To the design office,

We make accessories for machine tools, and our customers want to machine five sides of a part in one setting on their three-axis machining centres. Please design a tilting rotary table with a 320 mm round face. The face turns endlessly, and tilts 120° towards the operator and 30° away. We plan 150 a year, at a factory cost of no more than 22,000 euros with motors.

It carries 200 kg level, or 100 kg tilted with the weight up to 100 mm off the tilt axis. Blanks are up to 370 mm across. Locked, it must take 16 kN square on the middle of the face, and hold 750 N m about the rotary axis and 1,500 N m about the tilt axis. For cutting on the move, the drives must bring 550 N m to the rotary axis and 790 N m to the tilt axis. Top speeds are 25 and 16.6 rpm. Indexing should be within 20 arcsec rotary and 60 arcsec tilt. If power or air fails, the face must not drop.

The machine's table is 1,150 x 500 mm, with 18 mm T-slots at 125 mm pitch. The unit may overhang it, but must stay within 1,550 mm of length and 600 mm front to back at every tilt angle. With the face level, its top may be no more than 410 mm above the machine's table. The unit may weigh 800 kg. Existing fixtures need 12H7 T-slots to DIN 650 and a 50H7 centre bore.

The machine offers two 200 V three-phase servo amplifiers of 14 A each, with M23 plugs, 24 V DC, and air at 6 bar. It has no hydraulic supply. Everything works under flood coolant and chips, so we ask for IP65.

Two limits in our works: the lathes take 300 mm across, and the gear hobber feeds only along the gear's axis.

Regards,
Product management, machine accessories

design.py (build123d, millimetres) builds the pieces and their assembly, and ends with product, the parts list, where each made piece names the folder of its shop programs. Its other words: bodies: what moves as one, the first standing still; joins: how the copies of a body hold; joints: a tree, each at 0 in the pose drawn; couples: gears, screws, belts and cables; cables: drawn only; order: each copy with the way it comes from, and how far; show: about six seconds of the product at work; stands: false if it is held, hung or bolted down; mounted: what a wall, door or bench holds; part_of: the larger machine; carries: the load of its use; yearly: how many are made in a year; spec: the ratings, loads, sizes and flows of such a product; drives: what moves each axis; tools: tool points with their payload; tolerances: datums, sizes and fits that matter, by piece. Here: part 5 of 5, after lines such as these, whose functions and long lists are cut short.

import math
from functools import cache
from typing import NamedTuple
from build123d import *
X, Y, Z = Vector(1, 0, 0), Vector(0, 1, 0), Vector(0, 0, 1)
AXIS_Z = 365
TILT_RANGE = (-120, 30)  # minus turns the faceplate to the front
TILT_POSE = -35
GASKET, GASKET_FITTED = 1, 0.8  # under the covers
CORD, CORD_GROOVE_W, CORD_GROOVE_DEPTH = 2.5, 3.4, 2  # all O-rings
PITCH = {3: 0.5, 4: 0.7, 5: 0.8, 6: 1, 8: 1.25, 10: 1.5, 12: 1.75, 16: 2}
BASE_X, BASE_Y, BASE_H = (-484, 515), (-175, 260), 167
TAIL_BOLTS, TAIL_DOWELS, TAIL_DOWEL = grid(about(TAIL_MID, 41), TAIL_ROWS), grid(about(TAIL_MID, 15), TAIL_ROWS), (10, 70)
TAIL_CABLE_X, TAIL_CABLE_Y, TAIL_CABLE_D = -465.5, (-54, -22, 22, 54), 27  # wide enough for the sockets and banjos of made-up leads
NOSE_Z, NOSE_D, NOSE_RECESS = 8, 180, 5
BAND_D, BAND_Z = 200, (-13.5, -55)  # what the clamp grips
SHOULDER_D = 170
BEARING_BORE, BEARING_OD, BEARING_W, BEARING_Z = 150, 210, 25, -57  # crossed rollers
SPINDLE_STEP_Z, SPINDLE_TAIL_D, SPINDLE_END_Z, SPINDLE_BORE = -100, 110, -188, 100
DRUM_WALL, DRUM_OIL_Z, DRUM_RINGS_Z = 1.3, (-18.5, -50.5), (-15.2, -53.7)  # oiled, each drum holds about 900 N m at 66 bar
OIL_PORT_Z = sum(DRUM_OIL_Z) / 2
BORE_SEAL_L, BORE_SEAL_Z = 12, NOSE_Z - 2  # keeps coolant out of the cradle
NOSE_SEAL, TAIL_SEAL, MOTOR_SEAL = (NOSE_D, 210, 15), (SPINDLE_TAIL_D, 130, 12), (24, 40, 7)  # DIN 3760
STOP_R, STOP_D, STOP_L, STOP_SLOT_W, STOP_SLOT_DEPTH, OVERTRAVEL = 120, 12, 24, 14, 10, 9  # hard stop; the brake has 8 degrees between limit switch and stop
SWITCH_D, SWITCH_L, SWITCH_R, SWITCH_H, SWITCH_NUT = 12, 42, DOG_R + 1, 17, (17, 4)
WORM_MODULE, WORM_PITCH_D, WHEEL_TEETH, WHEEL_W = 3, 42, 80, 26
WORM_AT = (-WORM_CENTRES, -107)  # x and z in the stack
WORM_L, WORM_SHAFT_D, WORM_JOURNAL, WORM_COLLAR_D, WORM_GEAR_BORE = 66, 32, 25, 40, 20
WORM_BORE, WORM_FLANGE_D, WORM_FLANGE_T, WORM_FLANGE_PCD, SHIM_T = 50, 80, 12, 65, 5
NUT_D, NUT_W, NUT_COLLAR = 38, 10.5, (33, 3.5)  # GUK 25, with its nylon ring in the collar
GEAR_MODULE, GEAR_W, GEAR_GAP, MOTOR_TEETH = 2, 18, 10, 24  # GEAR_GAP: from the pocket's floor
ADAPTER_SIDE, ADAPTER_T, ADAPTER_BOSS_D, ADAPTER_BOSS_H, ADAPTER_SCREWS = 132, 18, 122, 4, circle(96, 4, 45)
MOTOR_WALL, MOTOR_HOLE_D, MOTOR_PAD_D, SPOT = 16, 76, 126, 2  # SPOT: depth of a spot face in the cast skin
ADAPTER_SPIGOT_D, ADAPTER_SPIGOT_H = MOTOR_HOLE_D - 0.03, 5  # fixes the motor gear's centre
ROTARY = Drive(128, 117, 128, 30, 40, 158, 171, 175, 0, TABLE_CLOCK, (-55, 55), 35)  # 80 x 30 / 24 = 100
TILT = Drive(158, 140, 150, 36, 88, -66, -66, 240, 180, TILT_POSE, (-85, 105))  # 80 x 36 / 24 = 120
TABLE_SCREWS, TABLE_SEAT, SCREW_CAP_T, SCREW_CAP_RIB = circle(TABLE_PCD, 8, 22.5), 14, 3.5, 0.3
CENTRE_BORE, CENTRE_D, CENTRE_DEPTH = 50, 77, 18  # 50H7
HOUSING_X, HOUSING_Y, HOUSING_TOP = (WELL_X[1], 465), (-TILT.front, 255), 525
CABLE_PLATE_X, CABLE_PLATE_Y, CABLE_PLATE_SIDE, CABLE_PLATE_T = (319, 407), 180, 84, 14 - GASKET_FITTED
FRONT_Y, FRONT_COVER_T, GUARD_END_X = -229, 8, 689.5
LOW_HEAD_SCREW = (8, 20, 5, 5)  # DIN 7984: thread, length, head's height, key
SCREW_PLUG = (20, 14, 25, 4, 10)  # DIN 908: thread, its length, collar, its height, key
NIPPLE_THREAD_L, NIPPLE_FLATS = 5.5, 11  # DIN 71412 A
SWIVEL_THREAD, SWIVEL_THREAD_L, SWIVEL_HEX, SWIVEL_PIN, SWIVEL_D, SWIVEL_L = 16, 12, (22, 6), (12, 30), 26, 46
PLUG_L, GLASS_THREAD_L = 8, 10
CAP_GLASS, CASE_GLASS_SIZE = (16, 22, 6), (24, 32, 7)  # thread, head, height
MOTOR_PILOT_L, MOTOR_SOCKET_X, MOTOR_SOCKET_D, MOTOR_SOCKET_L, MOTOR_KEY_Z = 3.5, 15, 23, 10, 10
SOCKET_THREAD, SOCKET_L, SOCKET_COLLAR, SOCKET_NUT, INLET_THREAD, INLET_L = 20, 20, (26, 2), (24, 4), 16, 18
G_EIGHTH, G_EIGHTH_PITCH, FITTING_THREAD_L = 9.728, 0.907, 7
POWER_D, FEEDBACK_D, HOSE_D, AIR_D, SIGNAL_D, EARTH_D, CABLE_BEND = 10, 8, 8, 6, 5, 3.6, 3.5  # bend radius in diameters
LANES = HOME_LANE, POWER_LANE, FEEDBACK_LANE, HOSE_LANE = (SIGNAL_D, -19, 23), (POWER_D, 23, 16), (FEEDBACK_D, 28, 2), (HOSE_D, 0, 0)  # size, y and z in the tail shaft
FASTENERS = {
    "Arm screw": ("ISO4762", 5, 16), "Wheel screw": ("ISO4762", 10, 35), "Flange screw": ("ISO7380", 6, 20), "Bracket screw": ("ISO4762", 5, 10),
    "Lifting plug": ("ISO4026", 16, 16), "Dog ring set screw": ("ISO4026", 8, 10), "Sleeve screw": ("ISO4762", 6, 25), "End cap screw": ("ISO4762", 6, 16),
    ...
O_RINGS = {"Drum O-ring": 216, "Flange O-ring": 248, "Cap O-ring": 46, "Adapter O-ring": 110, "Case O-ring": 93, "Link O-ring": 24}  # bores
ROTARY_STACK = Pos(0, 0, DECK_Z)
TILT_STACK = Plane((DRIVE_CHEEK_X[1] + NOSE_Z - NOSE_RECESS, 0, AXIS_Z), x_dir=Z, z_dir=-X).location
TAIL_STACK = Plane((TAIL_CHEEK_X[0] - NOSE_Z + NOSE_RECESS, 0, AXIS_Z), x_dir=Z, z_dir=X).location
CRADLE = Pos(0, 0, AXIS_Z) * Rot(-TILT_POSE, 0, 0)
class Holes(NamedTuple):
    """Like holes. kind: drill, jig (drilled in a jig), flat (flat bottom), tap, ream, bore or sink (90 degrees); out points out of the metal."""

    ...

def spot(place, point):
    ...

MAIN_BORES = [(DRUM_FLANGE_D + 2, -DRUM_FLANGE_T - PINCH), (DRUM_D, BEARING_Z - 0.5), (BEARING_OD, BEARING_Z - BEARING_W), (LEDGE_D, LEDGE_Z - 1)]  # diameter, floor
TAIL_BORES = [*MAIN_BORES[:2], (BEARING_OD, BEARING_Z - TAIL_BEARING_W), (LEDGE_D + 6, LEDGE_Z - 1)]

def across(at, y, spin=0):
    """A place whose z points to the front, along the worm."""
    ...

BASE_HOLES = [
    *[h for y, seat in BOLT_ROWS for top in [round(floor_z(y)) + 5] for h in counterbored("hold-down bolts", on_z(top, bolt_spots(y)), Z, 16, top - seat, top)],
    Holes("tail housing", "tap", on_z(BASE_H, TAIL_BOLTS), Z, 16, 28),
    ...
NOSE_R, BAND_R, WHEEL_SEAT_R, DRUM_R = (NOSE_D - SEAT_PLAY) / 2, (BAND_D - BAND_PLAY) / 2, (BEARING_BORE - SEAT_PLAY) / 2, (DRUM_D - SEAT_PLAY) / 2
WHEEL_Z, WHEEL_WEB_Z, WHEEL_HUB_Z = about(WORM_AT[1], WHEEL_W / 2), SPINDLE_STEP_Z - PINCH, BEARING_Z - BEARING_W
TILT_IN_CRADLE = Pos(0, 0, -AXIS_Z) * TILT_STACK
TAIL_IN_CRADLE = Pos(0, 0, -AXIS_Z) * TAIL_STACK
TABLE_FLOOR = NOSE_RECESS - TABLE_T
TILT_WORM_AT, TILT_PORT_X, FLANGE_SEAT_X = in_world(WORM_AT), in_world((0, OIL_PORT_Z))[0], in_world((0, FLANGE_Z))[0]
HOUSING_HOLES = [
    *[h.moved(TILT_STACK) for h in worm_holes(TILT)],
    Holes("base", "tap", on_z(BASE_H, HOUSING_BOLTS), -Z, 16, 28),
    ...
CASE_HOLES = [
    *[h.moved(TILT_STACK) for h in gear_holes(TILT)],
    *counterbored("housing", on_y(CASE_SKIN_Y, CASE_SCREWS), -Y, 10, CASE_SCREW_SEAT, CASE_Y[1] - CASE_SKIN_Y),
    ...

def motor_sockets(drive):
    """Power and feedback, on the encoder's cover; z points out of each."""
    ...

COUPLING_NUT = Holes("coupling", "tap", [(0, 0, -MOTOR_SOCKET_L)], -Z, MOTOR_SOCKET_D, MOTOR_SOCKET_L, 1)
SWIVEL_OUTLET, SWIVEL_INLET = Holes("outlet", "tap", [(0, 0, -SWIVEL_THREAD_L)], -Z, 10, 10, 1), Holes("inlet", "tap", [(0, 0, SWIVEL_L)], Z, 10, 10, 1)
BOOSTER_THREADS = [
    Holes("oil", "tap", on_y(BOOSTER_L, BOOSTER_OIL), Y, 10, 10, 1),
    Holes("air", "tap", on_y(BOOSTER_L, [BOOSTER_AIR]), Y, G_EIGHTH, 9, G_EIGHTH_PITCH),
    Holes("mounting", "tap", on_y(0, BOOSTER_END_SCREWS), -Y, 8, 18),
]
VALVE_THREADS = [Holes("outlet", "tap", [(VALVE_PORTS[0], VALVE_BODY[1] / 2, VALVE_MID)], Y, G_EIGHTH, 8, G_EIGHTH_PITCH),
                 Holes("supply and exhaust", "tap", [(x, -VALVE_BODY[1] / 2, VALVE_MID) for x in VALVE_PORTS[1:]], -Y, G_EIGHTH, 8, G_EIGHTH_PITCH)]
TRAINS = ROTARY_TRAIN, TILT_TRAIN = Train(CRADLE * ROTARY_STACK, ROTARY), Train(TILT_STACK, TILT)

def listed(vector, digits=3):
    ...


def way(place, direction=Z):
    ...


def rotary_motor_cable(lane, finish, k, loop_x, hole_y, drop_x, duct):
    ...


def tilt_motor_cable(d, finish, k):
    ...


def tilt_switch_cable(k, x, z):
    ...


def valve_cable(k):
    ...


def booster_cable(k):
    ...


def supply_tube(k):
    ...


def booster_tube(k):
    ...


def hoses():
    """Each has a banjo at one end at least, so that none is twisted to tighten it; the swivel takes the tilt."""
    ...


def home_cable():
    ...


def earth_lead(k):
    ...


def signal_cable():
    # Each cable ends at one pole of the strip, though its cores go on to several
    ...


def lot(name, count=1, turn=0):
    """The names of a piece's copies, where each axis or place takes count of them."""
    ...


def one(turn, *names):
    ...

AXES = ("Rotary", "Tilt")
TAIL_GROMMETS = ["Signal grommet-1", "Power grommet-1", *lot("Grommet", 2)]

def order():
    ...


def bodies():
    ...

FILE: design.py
def joins():
    # Dowels, bearing rings and thrust washers are tight by their own tolerance class, and are drawn at nominal size
    pressed = [("Stop pin-1", "Clamp drum-2"), ("Nose dowel-3", "Tail shaft-1"), ("Nose seal-3", "Clamp drum-3"), ("Tail bearing inner ring-1", "Tail shaft-1")]
    pressed += [(dowel, "Base-1") for dowel in lot("Housing dowel", 2) + lot("Tail dowel", len(TAIL_DOWELS))] + [(dowel, "Drive housing-1") for dowel in lot("Case dowel", 2)] + [(cap, "Faceplate-1") for cap in lot("Screw cap", len(TABLE_SCREWS))]
    pressed += [("Bore seal-1", "Spindle-1"), *[(bush, "Cradle-1") for bush in lot("Cable bush", 2)], *[(grommet, "Tail housing-1") for grommet in TAIL_GROMMETS]]
    for k, axis in enumerate(AXES):
        pressed += [one(k, *pair) for pair in (("Nose dowel", "Spindle"), ("Nose seal", "Clamp drum"), ("Rear seal", "Seal flange"), ("Motor seal", "Motor adapter"), ("Idler bearing inner ring", "Idler stud"))]
        pressed += [(dowel, *one(k, "Spindle")) for dowel in lot("Wheel dowel", 2, k)] + list(zip(lot("Needle bearing cup", 2, k), one(k, "Worm sleeve", "Worm end cap")))
        pressed += [(*one(k, "Idler bearing outer ring"), f"{axis} idler gear-1")]
        pressed += [(washer, f"{axis} worm-1") for washer in lot("Thrust bearing shaft washer", 2, k)]
    welded = [("Tail cover tube-1", "Tail cover flange-1"), ("Tail cover disc-1", "Tail cover tube-1"), ("Hood gable-1", "Hood-1"), ("Guard floor-1", "Hood-1"), ("Guard floor-1", "Hood gable-1"),
              ("Extension-1", "End cover-1"), *[(side, "Extension-1") for side in lot("Extension side", 2)]]
    return [[*pair, "press"] for pair in pressed] + [[*pair, "weld"] for pair in welded] + [["Badge-1", "Gear cover-1", "glue"]]


def gearing():
    joints, couples = [], []
    for k, (axis, train, on) in enumerate(zip(AXES, TRAINS, ("cradle", "frame"))):
        name, drive = axis.lower(), train.drive
        worm, idler, rotor = (f"{name} {part}" for part in ("worm", "idler", "rotor"))
        joints += [{"name": body, "type": "hinge", "on": on, "moves": body, "at": listed(place.position), "axis": way(place)} for body, place in ((worm, train.worm), (idler, train.idler), (rotor, train.motor_gear))]
        couples += [
            {"follows": worm, "drive": name, "ratio": -WHEEL_TEETH, "between": [f"{axis} worm-1", *one(k, "Worm wheel")]},
            {"follows": idler, "drive": worm, "ratio": -drive.worm_teeth / drive.idler_teeth, "between": [f"{axis} idler gear-1", f"{axis} worm shaft gear-1"]},
            {"follows": rotor, "drive": idler, "ratio": -drive.idler_teeth / MOTOR_TEETH, "between": [*one(k, "Motor gear"), f"{axis} idler gear-1"]},
        ]
    return joints, couples


# ================================================================ the product
SILVER, BLACK, STEEL, DARK = "#b9bdc9 paint", "black paint", "ground steel", "blackened steel"
IRON, SHEET_STEEL, PLATE_STEEL, C45, ALLOY, CASE_STEEL = "cast iron", "steel DC01", "mild steel S235", "steel C45", "alloy steel 42CrMo4", "case-hardening steel 16MnCr5"
MADE = {
    (IRON, SILVER): ["Base", "Drive housing", "Gear case", "Tail housing", "Cradle", "Pan"],
    (SHEET_STEEL, SILVER): ["Pedestal cover", "Duct cover", "Side cover", "Hatch", "Filler cover", "Rear cover", "End wall", "End cover", "Extension", "Extension side"],
    (SHEET_STEEL, BLACK): ["Hood", "Guard floor"],
    (SHEET_STEEL, "zinc steel"): ["Switch bracket", "Tilt pointer", "Zero mark"],
    (PLATE_STEEL, STEEL): ["Worm shim"],
    (PLATE_STEEL, SILVER): ["Gear cover", "Upper cover", "Bottom cover"],
    (PLATE_STEEL, BLACK): ["Hood gable", "Tail cover flange", "Tail cover tube", "Tail cover disc"],
    (PLATE_STEEL, DARK): ["Tail spacer", "Cable plate", "Motor adapter", "Swivel arm"],
    (C45, DARK): ["Bearing retainer", "Seal flange", "Dog ring", "Worm sleeve", "Worm end cap", "Inspection cap", "Idler stud"],
    (C45, STEEL): ["Faceplate"],
    (ALLOY, STEEL): ["Spindle", "Tail shaft", "Clamp drum", "Centre sleeve"],
    (CASE_STEEL, STEEL): ["Rotary worm", "Tilt worm", "Rotary worm shaft gear", "Tilt worm shaft gear", "Rotary idler gear", "Tilt idler gear", "Motor gear"],
    ("phosphor bronze", "bronze"): ["Worm wheel"],
    ("aluminium 5052-H32", "aluminium"): ["Data plate", "Serial plate"],
    ("aluminium 5052-H32", BLACK): ["Badge"],
    ("rubber NBR", "black rubber"): ["Side gasket", "Case gasket", "Hatch gasket", "Bottom gasket", "Pan gasket", "Tail gasket", "Rear gasket", "Filler gasket", "Duct gasket", "Pedestal gasket",
                                     "Cable plate gasket", "Cable bush"],
}


def male(d, pitch, length, start=0):
    return [{"male": True, "d": d, "pitch": pitch, "from": [0, 0, start], "to": [0, 0, start - length]}]


def female(*sets):
    return [{"male": False, "d": h.d, "pitch": h.lead, "from": listed(p), "to": listed(Vector(p) - h.out * h.depth)} for h in sets for p in h.points]


def bought(name, material, finish, grams, threads=None):
    return {"bought": name, "material": material, "finish": finish, "grams": grams} | ({"threads": threads} if threads else {})


def unit(name, material, finish, parts):
    return {part: bought(name, material, finish, grams) for part, grams in parts.items()}


def servo(axis, drive, name, case_grams, rotor_grams):
    sockets = [{"male": True, "d": MOTOR_SOCKET_D, "pitch": 1, "from": listed(s.position), "to": listed(spot(s, -Z * MOTOR_SOCKET_L))} for s in motor_sockets(drive)]
    return {f"{axis} motor": bought(name, "steel", BLACK, case_grams, sockets), f"{axis} rotor": bought(name, "steel", STEEL, rotor_grams)}


def seal(size, grams, kind="A"):
    return bought("rotary shaft seal {} x {} x {}, type {}, nbr".format(*size, kind), "rubber", "black rubber", grams)


def receptacle(contacts, grams):
    """Its M23 thread takes the coupling nut of the machining centre's plug."""
    return bought(f"keyed panel receptacle M23x1 for a plug with coupling nut, shank M20x1.5, O-ring under its collar, IP67 mated, {contacts}", "brass", "nickel", grams, male(SOCKET_THREAD, 1.5, SOCKET_L))


def lock_nut(thread, pitch, flats, high, grams):
    return bought(f"hex lock nut M{thread}x{pitch}, {flats} across flats, {high} high", "brass", "nickel", grams, female(Holes("thread", "tap", [(0, 0, high)], Z, thread, high, pitch)))


def drawing(*features):
    return {"general": "ISO 2768-mK", "features": [feature for some in features for feature in some]}


def dowel_holes(hole_sets):
    return [{"at": listed(Vector(p) - h.out * h.depth / 2), "size": "H7", "position": 0.035} for h in hole_sets if "dowels" in h.name for p in h.points]


def round_seats(size, *rows, place=Location(), position=0.01):
    """Each row is a diameter and a height on the axis."""
    return [{"at": listed(spot(place, (0, 0, z))), "d": d, "size": size, "position": position, "ra": 0.8} for d, z in rows]


def flat_seats(*rows, place=Location(), within=0.005):
    """Each row is a radius and a height."""
    return [{"at": listed(spot(place, (0, r, z))), "place": within} for r, z in rows]


def cast_seats(place, rounds, flats=()):
    return round_seats("H6", *rounds, place=place, position=0.02) + flat_seats(*flats, place=place, within=0.01)


def housing_seats(stack, bores, drive=None):
    """The seats of drum and bearing, and the worm's two seats at their centre distance."""
    features = cast_seats(stack, [(d, floor + 3) for d, floor in bores[1:3]], [(BEARING_OD / 2 - 3, bores[2][1])])
    return features + (cast_seats(stack * across(WORM_AT, 0), [(WORM_BORE, drive.front - 8), (WORM_BORE, 8 - drive.rear)]) if drive else [])


def motor_seat(stack, drive):
    return round_seats("H7", (MOTOR_HOLE_D, -MOTOR_WALL / 2), place=stack * across(drive.motor, -drive.floor), position=0.06)


NOSE_SEATS = [*round_seats("h5", (2 * NOSE_R, 0), (2 * BAND_R, OIL_PORT_Z)), *round_seats("js5", (BEARING_BORE, BEARING_Z - 10)), *flat_seats((NOSE_R - 5, NOSE_Z), (SHOULDER_D / 2 - 5, BEARING_Z))]

TOLERANCES = {
    "Base": drawing(dowel_holes(BASE_HOLES)),
    "Drive housing": drawing(dowel_holes(HOUSING_HOLES), housing_seats(TILT_STACK, MAIN_BORES, TILT)),
    "Gear case": drawing(dowel_holes(CASE_HOLES), motor_seat(TILT_STACK, TILT)),
    "Tail housing": drawing(housing_seats(TAIL_STACK, TAIL_BORES)),
    "Cradle": drawing(housing_seats(ROTARY_STACK, MAIN_BORES, ROTARY), motor_seat(ROTARY_STACK, ROTARY),
                      *[cast_seats(stack, [(NOSE_D, NOSE_Z - 2)], [(NOSE_R - 5, NOSE_Z)]) for stack in (TILT_IN_CRADLE, TAIL_IN_CRADLE)]),
    "Spindle": drawing(NOSE_SEATS, round_seats("h5", (2 * WHEEL_SEAT_R, SPINDLE_STEP_Z + 5))),
    "Tail shaft": drawing(NOSE_SEATS),
    "Clamp drum": drawing(round_seats("H5", (BAND_D, OIL_PORT_Z)), round_seats("h5", (2 * DRUM_R, DRUM_OIL_Z[0] + 1))),
    "Motor adapter": drawing(round_seats("h7", (ADAPTER_SPIGOT_D, ADAPTER_T + 2), position=0.05)),
    "Worm wheel": drawing(round_seats("H5", (BEARING_BORE, WHEEL_WEB_Z + 5))),
    "Faceplate": drawing(round_seats("H5", (NOSE_D, TABLE_FLOOR - 2), (CENTRE_D, -CENTRE_DEPTH / 2)), flat_seats((NOSE_R - 5, TABLE_FLOOR))),
    "together": [["Spindle", "Worm wheel"], ["Base", "Tail spacer"], ["Base", "Tail housing"], ["Tail spacer", "Tail housing"]],
}
SWIVEL_JOINT = "hydraulic swivel joint DN4 on ball bearings, straight, ports M10x1, stem M16x1.5, 250 bar"
BONDED_SEAL, RING_TERMINAL = "bonded seal M10, 10.7 x 16 x 1.5, nitrile, 400 bar", "crimp ring terminal M5, blue, 1.5-2.5 mm2"
BRIGHT_SCREWS = [name for name, (standard, *_) in FASTENERS.items() if standard == "ISO7380"] + ["Inspection screw", "Centre screw", "Blanking screw", "Earth screw"]
PIECES = {
    **{name: {"folder": name.lower().replace(" ", "_"), "material": material, "finish": finish} for (material, finish), names in MADE.items() for name in names},
    **{name: {"bought": f"{standard} {'' if standard == 'ISO2338' else 'M'}{d}x{length}", "finish": "stainless steel" if name in BRIGHT_SCREWS else DARK} for name, (standard, d, length) in FASTENERS.items()},
    **{name: {"bought": f"ORING {bore}x{CORD}", "material": "rubber NBR"} for name, bore in O_RINGS.items()},
    "Tail washer": {"bought": "ISO7089 M16", "finish": DARK},
    "Drum screw": bought("low head cap screw DIN 7984 M{}x{}, 10.9".format(*LOW_HEAD_SCREW), "steel", DARK, 11, male(LOW_HEAD_SCREW[0], PITCH[8], LOW_HEAD_SCREW[1])),
    "Tail dowel": bought("pull dowel pin {} m6 x {}, steel, ISO 8735".format(*TAIL_DOWEL), "hardened steel, 60 HRC", STEEL, 40),
    "Grease nipple": bought("grease nipple DIN 71412 A M10x1", "steel", "zinc steel", 6, male(10, 1, NIPPLE_THREAD_L)),
    "Case plug": bought("screw plug DIN 908 M20x1.5 with sealing ring", "steel", DARK, 42, male(SCREW_PLUG[0], 1.5, SCREW_PLUG[1])),
    "Swivel stem": bought(SWIVEL_JOINT, "steel", "zinc steel", 50, male(SWIVEL_THREAD, 1.5, SWIVEL_THREAD_L) + female(SWIVEL_OUTLET)),
    "Swivel body": bought(SWIVEL_JOINT, "steel", "zinc steel", 130, female(SWIVEL_INLET)),
    "Cheek washer": bought("spherical washer DIN 6319 C 10.5", "case-hardened steel", DARK, 6),
    "Stop pin": bought(f"hardened dowel pin {STOP_D} m6 x {STOP_L}, steel, ISO 8734", "hardened steel, 60 HRC", STEEL, 21),
    "Screw cap": bought("ribbed counterbore plug 18 for M10", "TPE", "grey plastic", 1),
    "Bore seal": bought(f"end cover seal VK {SPINDLE_BORE} x {BORE_SEAL_L}, nbr on a steel cup", "rubber NBR", "black rubber", 75),
    **{name: bought(f"slit cable grommet for a hole of {TAIL_CABLE_D}, cable {d}", "rubber NBR", "black rubber", 4) for name, d in (("Signal grommet", SIGNAL_D), ("Power grommet", POWER_D), ("Grommet", HOSE_D))},
    "Bonded seal ring": bought(BONDED_SEAL, "zinc steel", "zinc steel", 0.9),
    "Bonded seal lip": bought(BONDED_SEAL, "rubber", "black rubber", 0.07),
    "Earth washer": bought("toothed lock washer DIN 6797 A 5.3", "spring steel", "zinc steel", 0.2),
    "Earth lug": bought(RING_TERMINAL, "copper, tinned", "tin", 0.8),
    "Earth lug sleeve": bought(RING_TERMINAL, "pvc", "blue plastic", 0.1),
    **unit("crossed roller bearing 150 x 210 x 25, split outer ring, 76.8 kN dynamic, 128 kN static", "bearing steel", STEEL, {"Main bearing outer ring": 1806, "Main bearing inner ring": 1354}),
    **unit("cylindrical roller bearing NU 1930, 150 x 210 x 28, P5, matched clearance 0.01, lubricating groove, 150 kN", "bearing steel", STEEL, {"Tail bearing outer ring": 2170, "Tail bearing inner ring": 810}),
    **unit("drawn cup needle bearing HK2520, 25 x 32 x 20", "bearing steel", STEEL, {"Needle bearing cup": 18, "Needle bearing needles": 15}),
    **unit("cylindrical roller thrust bearing 81105, 25 x 42 x 11, 33.5 kN dynamic, 76 kN static", "bearing steel", STEEL, {"Thrust bearing housing washer": 20, "Thrust bearing rollers": 15, "Thrust bearing shaft washer": 21}),
    "Idler bearing outer ring": {"bought": "BEARING 6204"},
    "Idler bearing inner ring": {"bought": "BEARING 6204"},
    "Worm nut": bought("self-locking shaft nut GUK M25x1.5, nylon insert", C45, DARK, 38, female(Holes("thread", "tap", [(0, 0, NUT_W)], Z, WORM_JOURNAL, NUT_W, 1.5))),
    "Shaft circlip": bought("shaft circlip DIN 471 20 x 1.2, groove 19 x 1.3", "spring steel", DARK, 1.3) | {"flexible": True},
    "Bore circlip": bought("bore circlip DIN 472 47 x 1.75, groove 49.5 x 1.85", "spring steel", DARK, 6.5) | {"flexible": True},
    "Worm key": bought("parallel key DIN6885 A 6 x 6 x 16, steel C45", C45, STEEL, 4),
    "Motor key": bought("parallel key DIN6885 A 8 x 7 x 25, steel C45", C45, STEEL, 10),
    "Nose seal": seal(NOSE_SEAL, 190, "AS with dust lip"), "Rear seal": seal(TAIL_SEAL, 65), "Motor seal": seal(MOTOR_SEAL, 12),
    **servo("Rotary", ROTARY, "AC servo motor 130 flange, 14 N m at stall, 10 N m and 2.6 kW at 2500 rpm, 29 N m peak, 200 V 14 A, absolute encoder, thermal protector, brake 8 N m 24 V under the encoder's cover, 250 mm long without its shaft", 10800, 3700),
    **servo("Tilt", TILT, "AC servo motor 130 flange, 18 N m at stall, 14 N m and 2.9 kW at 2000 rpm, 36 N m peak, 200 V 14 A, absolute encoder, thermal protector, brake 18 N m 24 V", 12000, 5300),
    "Angled plug": bought("keyed circular plug M23x1 with coupling nut, angled", "zinc", "nickel", 110, female(COUPLING_NUT)),
    "Straight plug": bought("keyed circular plug M23x1 with coupling nut, straight", "zinc", "nickel", 95, female(COUPLING_NUT)),
    "Power socket": receptacle("6 pins, 630 V, 30 A", 55),
    "Feedback socket": receptacle("12 pins, 160 V, 7 A", 50),
    "Socket nut": lock_nut(SOCKET_THREAD, 1.5, *SOCKET_NUT, 6),
    "Signal socket": bought("circular connector M12 A, 12 pins, panel, front mount, 30 V, 1.5 A", "brass", "nickel", 20, male(INLET_THREAD, 1.5, INLET_L)),
    "Air inlet": bought("push-in bulkhead Y fitting M16x1.5, 10 mm tube to 2 x 6 mm, 10 bar", "brass", "nickel", 28, male(INLET_THREAD, 1.5, INLET_L)),
    "Terminal strip": bought("barrier terminal strip, 12 poles, 600 V, 15 A", "PA6", "black plastic", 70),
    "Proximity switch": bought("inductive proximity switch M12x1, flush, 4 mm, 24 V DC", "brass", "nickel", 28, male(SWITCH_D, 1, SWITCH_L, SWITCH_L)),
    "Switch nut": lock_nut(SWITCH_D, 1, *SWITCH_NUT, 4),
    "Clamp valve": bought("pneumatic solenoid valve 3/2, G1/8, 24 V DC, 3 W, closed at rest", "aluminium", "aluminium", 120, female(*VALVE_THREADS)),
    "Silencer": bought("sintered exhaust silencer G1/8", "brass", "brass", 8, male(G_EIGHTH, G_EIGHTH_PITCH, FITTING_THREAD_L)),
    "Air elbow": bought("push-in swivel elbow G1/8, 6 mm tube, 10 bar", "brass", "nickel", 12, male(G_EIGHTH, G_EIGHTH_PITCH, FITTING_THREAD_L)),
    "Booster": bought("air-to-oil booster 11 : 1, 6 bar air, 66 bar oil, with clamped and released pressure switches, and a sprung make-up reservoir of 50 cm3 with filling nipple, open to the line at rest", "aluminium", "aluminium", 2600, female(*BOOSTER_THREADS)),
    "Hose fitting": bought("hydraulic hose end M10x1, DN4, straight, 250 bar", "steel", "zinc steel", 24, male(10, 1, FITTING_THREAD_L)),
    "Banjo fitting": bought("hydraulic banjo hose end M10x1, DN4, with hollow bolt, 250 bar", "steel", "zinc steel", 38, male(10, 1, FITTING_THREAD_L)),
    "Port plug": bought("port plug M10x1, brass, hexagon socket 5", "brass", "brass", 4, male(10, 1, PLUG_L)),
    "Drain plug": bought("oil drain plug M16x1.5, magnetic, hexagon socket 8", PLATE_STEEL, DARK, 11, male(16, 1.5, PLUG_L)),
    "Cradle oil glass": bought("oil sight glass M16x1.5", "aluminium", "aluminium", 7, male(CAP_GLASS[0], 1.5, GLASS_THREAD_L)),
    "Case oil glass": bought("oil sight glass M24x1.5", "aluminium", "aluminium", 16, male(CASE_GLASS_SIZE[0], 1.5, GLASS_THREAD_L)),
}
GEAR_JOINTS, COUPLES = gearing()

product = {
    "name": "Tilting rotary table, 320 mm faceplate",
    "yearly": 150,
    "pieces": PIECES,
    "bodies": bodies(),
    # Thread lock holds the wheel dowels and the screws on cradle, spindles and gears, and seals the plugs and each screw whose thread runs through; it isn't listed
    # Sealant closes the seams of the guard, the slit between the tail spacers and the drive housing's foot; it isn't listed
    "joins": joins(),
    "joints": [
        {"name": "tilt", "type": "hinge", "on": "frame", "moves": "cradle", "at": [0, 0, AXIS_Z], "axis": way(TILT_STACK), "range": [limit - TILT_POSE for limit in TILT_RANGE]},
        {"name": "rotary", "type": "hinge", "on": "cradle", "moves": "table", "at": [0, 0, AXIS_Z], "axis": way(CRADLE)},
        *GEAR_JOINTS,
    ],
    "couples": COUPLES,
    # The gearing passes on 0.4 of the motor's torque at cutting feed (860 and 560 N m) and 0.6 at full speed (1000 and 600 N m).
    "drives": [
        {"joint": "tilt", "by": ["Tilt motor-1", "Tilt rotor-1"], "rated": 790, "peak": 1500, "speed": 99.6, "brake": True},
        {"joint": "rotary", "by": ["Rotary motor-1", "Rotary rotor-1"], "rated": 550, "peak": 1100, "speed": 150, "brake": True},
    ],
    "tools": [{"on": "Faceplate-1", "at": [0, 0, AXIS_Z], "payload_kg": 200}],  # 200 kg level, 100 kg tilted
    # The amplifiers, the 24 V supply, their fuses and the stop circuit are in the machining centre's cabinet; its stop button cuts both amplifiers and drops both brakes.
    # 200 V three-phase from the rotary amplifier, 14 A (28 A peak), and 24 V 0.8 A from its brake output: Power socket-1, 4 x 1.5 + 2 x 0.5 mm2 cable, rotary motor and brake.
    # 200 V three-phase from the tilt amplifier, 14 A (27 A peak), and 24 V 0.9 A from its brake output: Power socket-2, 4 x 1.5 + 2 x 0.5 mm2 cable, tilt motor and brake.
    # Protective earth: from each power socket to its own screw in the drive housing, and in each power cable to its motor's frame.
    # 5 V 0.3 A from each amplifier: Feedback socket-1 and -2, shielded cables, the motors' absolute encoders and winding thermistors.
    # 24 V 1 A from the controller: Signal socket, terminal strip; from there two outputs to the clamp valves, four inputs from the proximity
    # switches (rotary home, tilt home, both tilt limits) and four from the boosters' pressure switches (clamped, released).
    # Air at 6 bar: Air inlet, clamp valves, boosters. Oil at 66 bar: Booster-1 through the swivel to the rotary drum, Booster-2 to the tilt and tail drums.
    # The three cables to the cradle are robot cables, made for 360 degrees of twist a metre each way; they are threaded socket first.
    "cables": [
        rotary_motor_cable(POWER_LANE, "orange rubber", 0, -546, TAIL_CABLE_Y[2], -456, (232, 60)),
        rotary_motor_cable(FEEDBACK_LANE, "green rubber", 1, -536, TAIL_CABLE_Y[3], -443, (218, 68)),
        tilt_motor_cable(POWER_D, "orange rubber", 0),
        tilt_motor_cable(FEEDBACK_D, "green rubber", 1),
        home_cable(), tilt_switch_cable(1, 480, 362), tilt_switch_cable(2, 492, 372), tilt_switch_cable(3, 504, 382), signal_cable(),
        *[run(k) for run in (earth_lead, valve_cable, booster_cable, supply_tube, booster_tube) for k in (0, 1)],
        *hoses(),
    ],
    "order": order(),
    "show": [
        {"move": {"tilt": -TILT_POSE}, "seconds": 0.8},
        {"move": {"rotary": 90}, "seconds": 0.9},
        {"move": {"tilt": -90 - TILT_POSE}, "seconds": 1.3},
        {"move": {"rotary": 270}, "seconds": 1.5},
        {"move": {"tilt": TILT_RANGE[1] - TILT_POSE, "rotary": 360}, "seconds": 1.6},
        {"move": {"tilt": 0}, "seconds": 0.9},
    ],
    "carries": [{"on": ["Faceplate-1"], "newtons": 2000}],
    "tolerances": TOLERANCES,
    "stands": False,
    "mounted": ["Base-1"],
    "part_of": "vertical machining centre",
    "spec": {
        "grams": 727000,
        "size": [None, BASE_Y[1] - FRONT_Y, HOUSING_TOP + GASKET_FITTED + CABLE_PLATE_T],
        "loads": [{"on": "Faceplate-1", "newtons": 16000, "way": way(CRADLE, -Z), "at": [0, 0, AXIS_Z]}],
        "volts": 200,
        "watts": 5500,
        "flows": [{"of": "hydraulic oil", "bar": 66, "in": [TILT_PORT_X, TILT.rear - 12, AXIS_Z], "out": [TILT_PORT_X, DRUM_WALL - DRUM_R, AXIS_Z]}],
    },
}
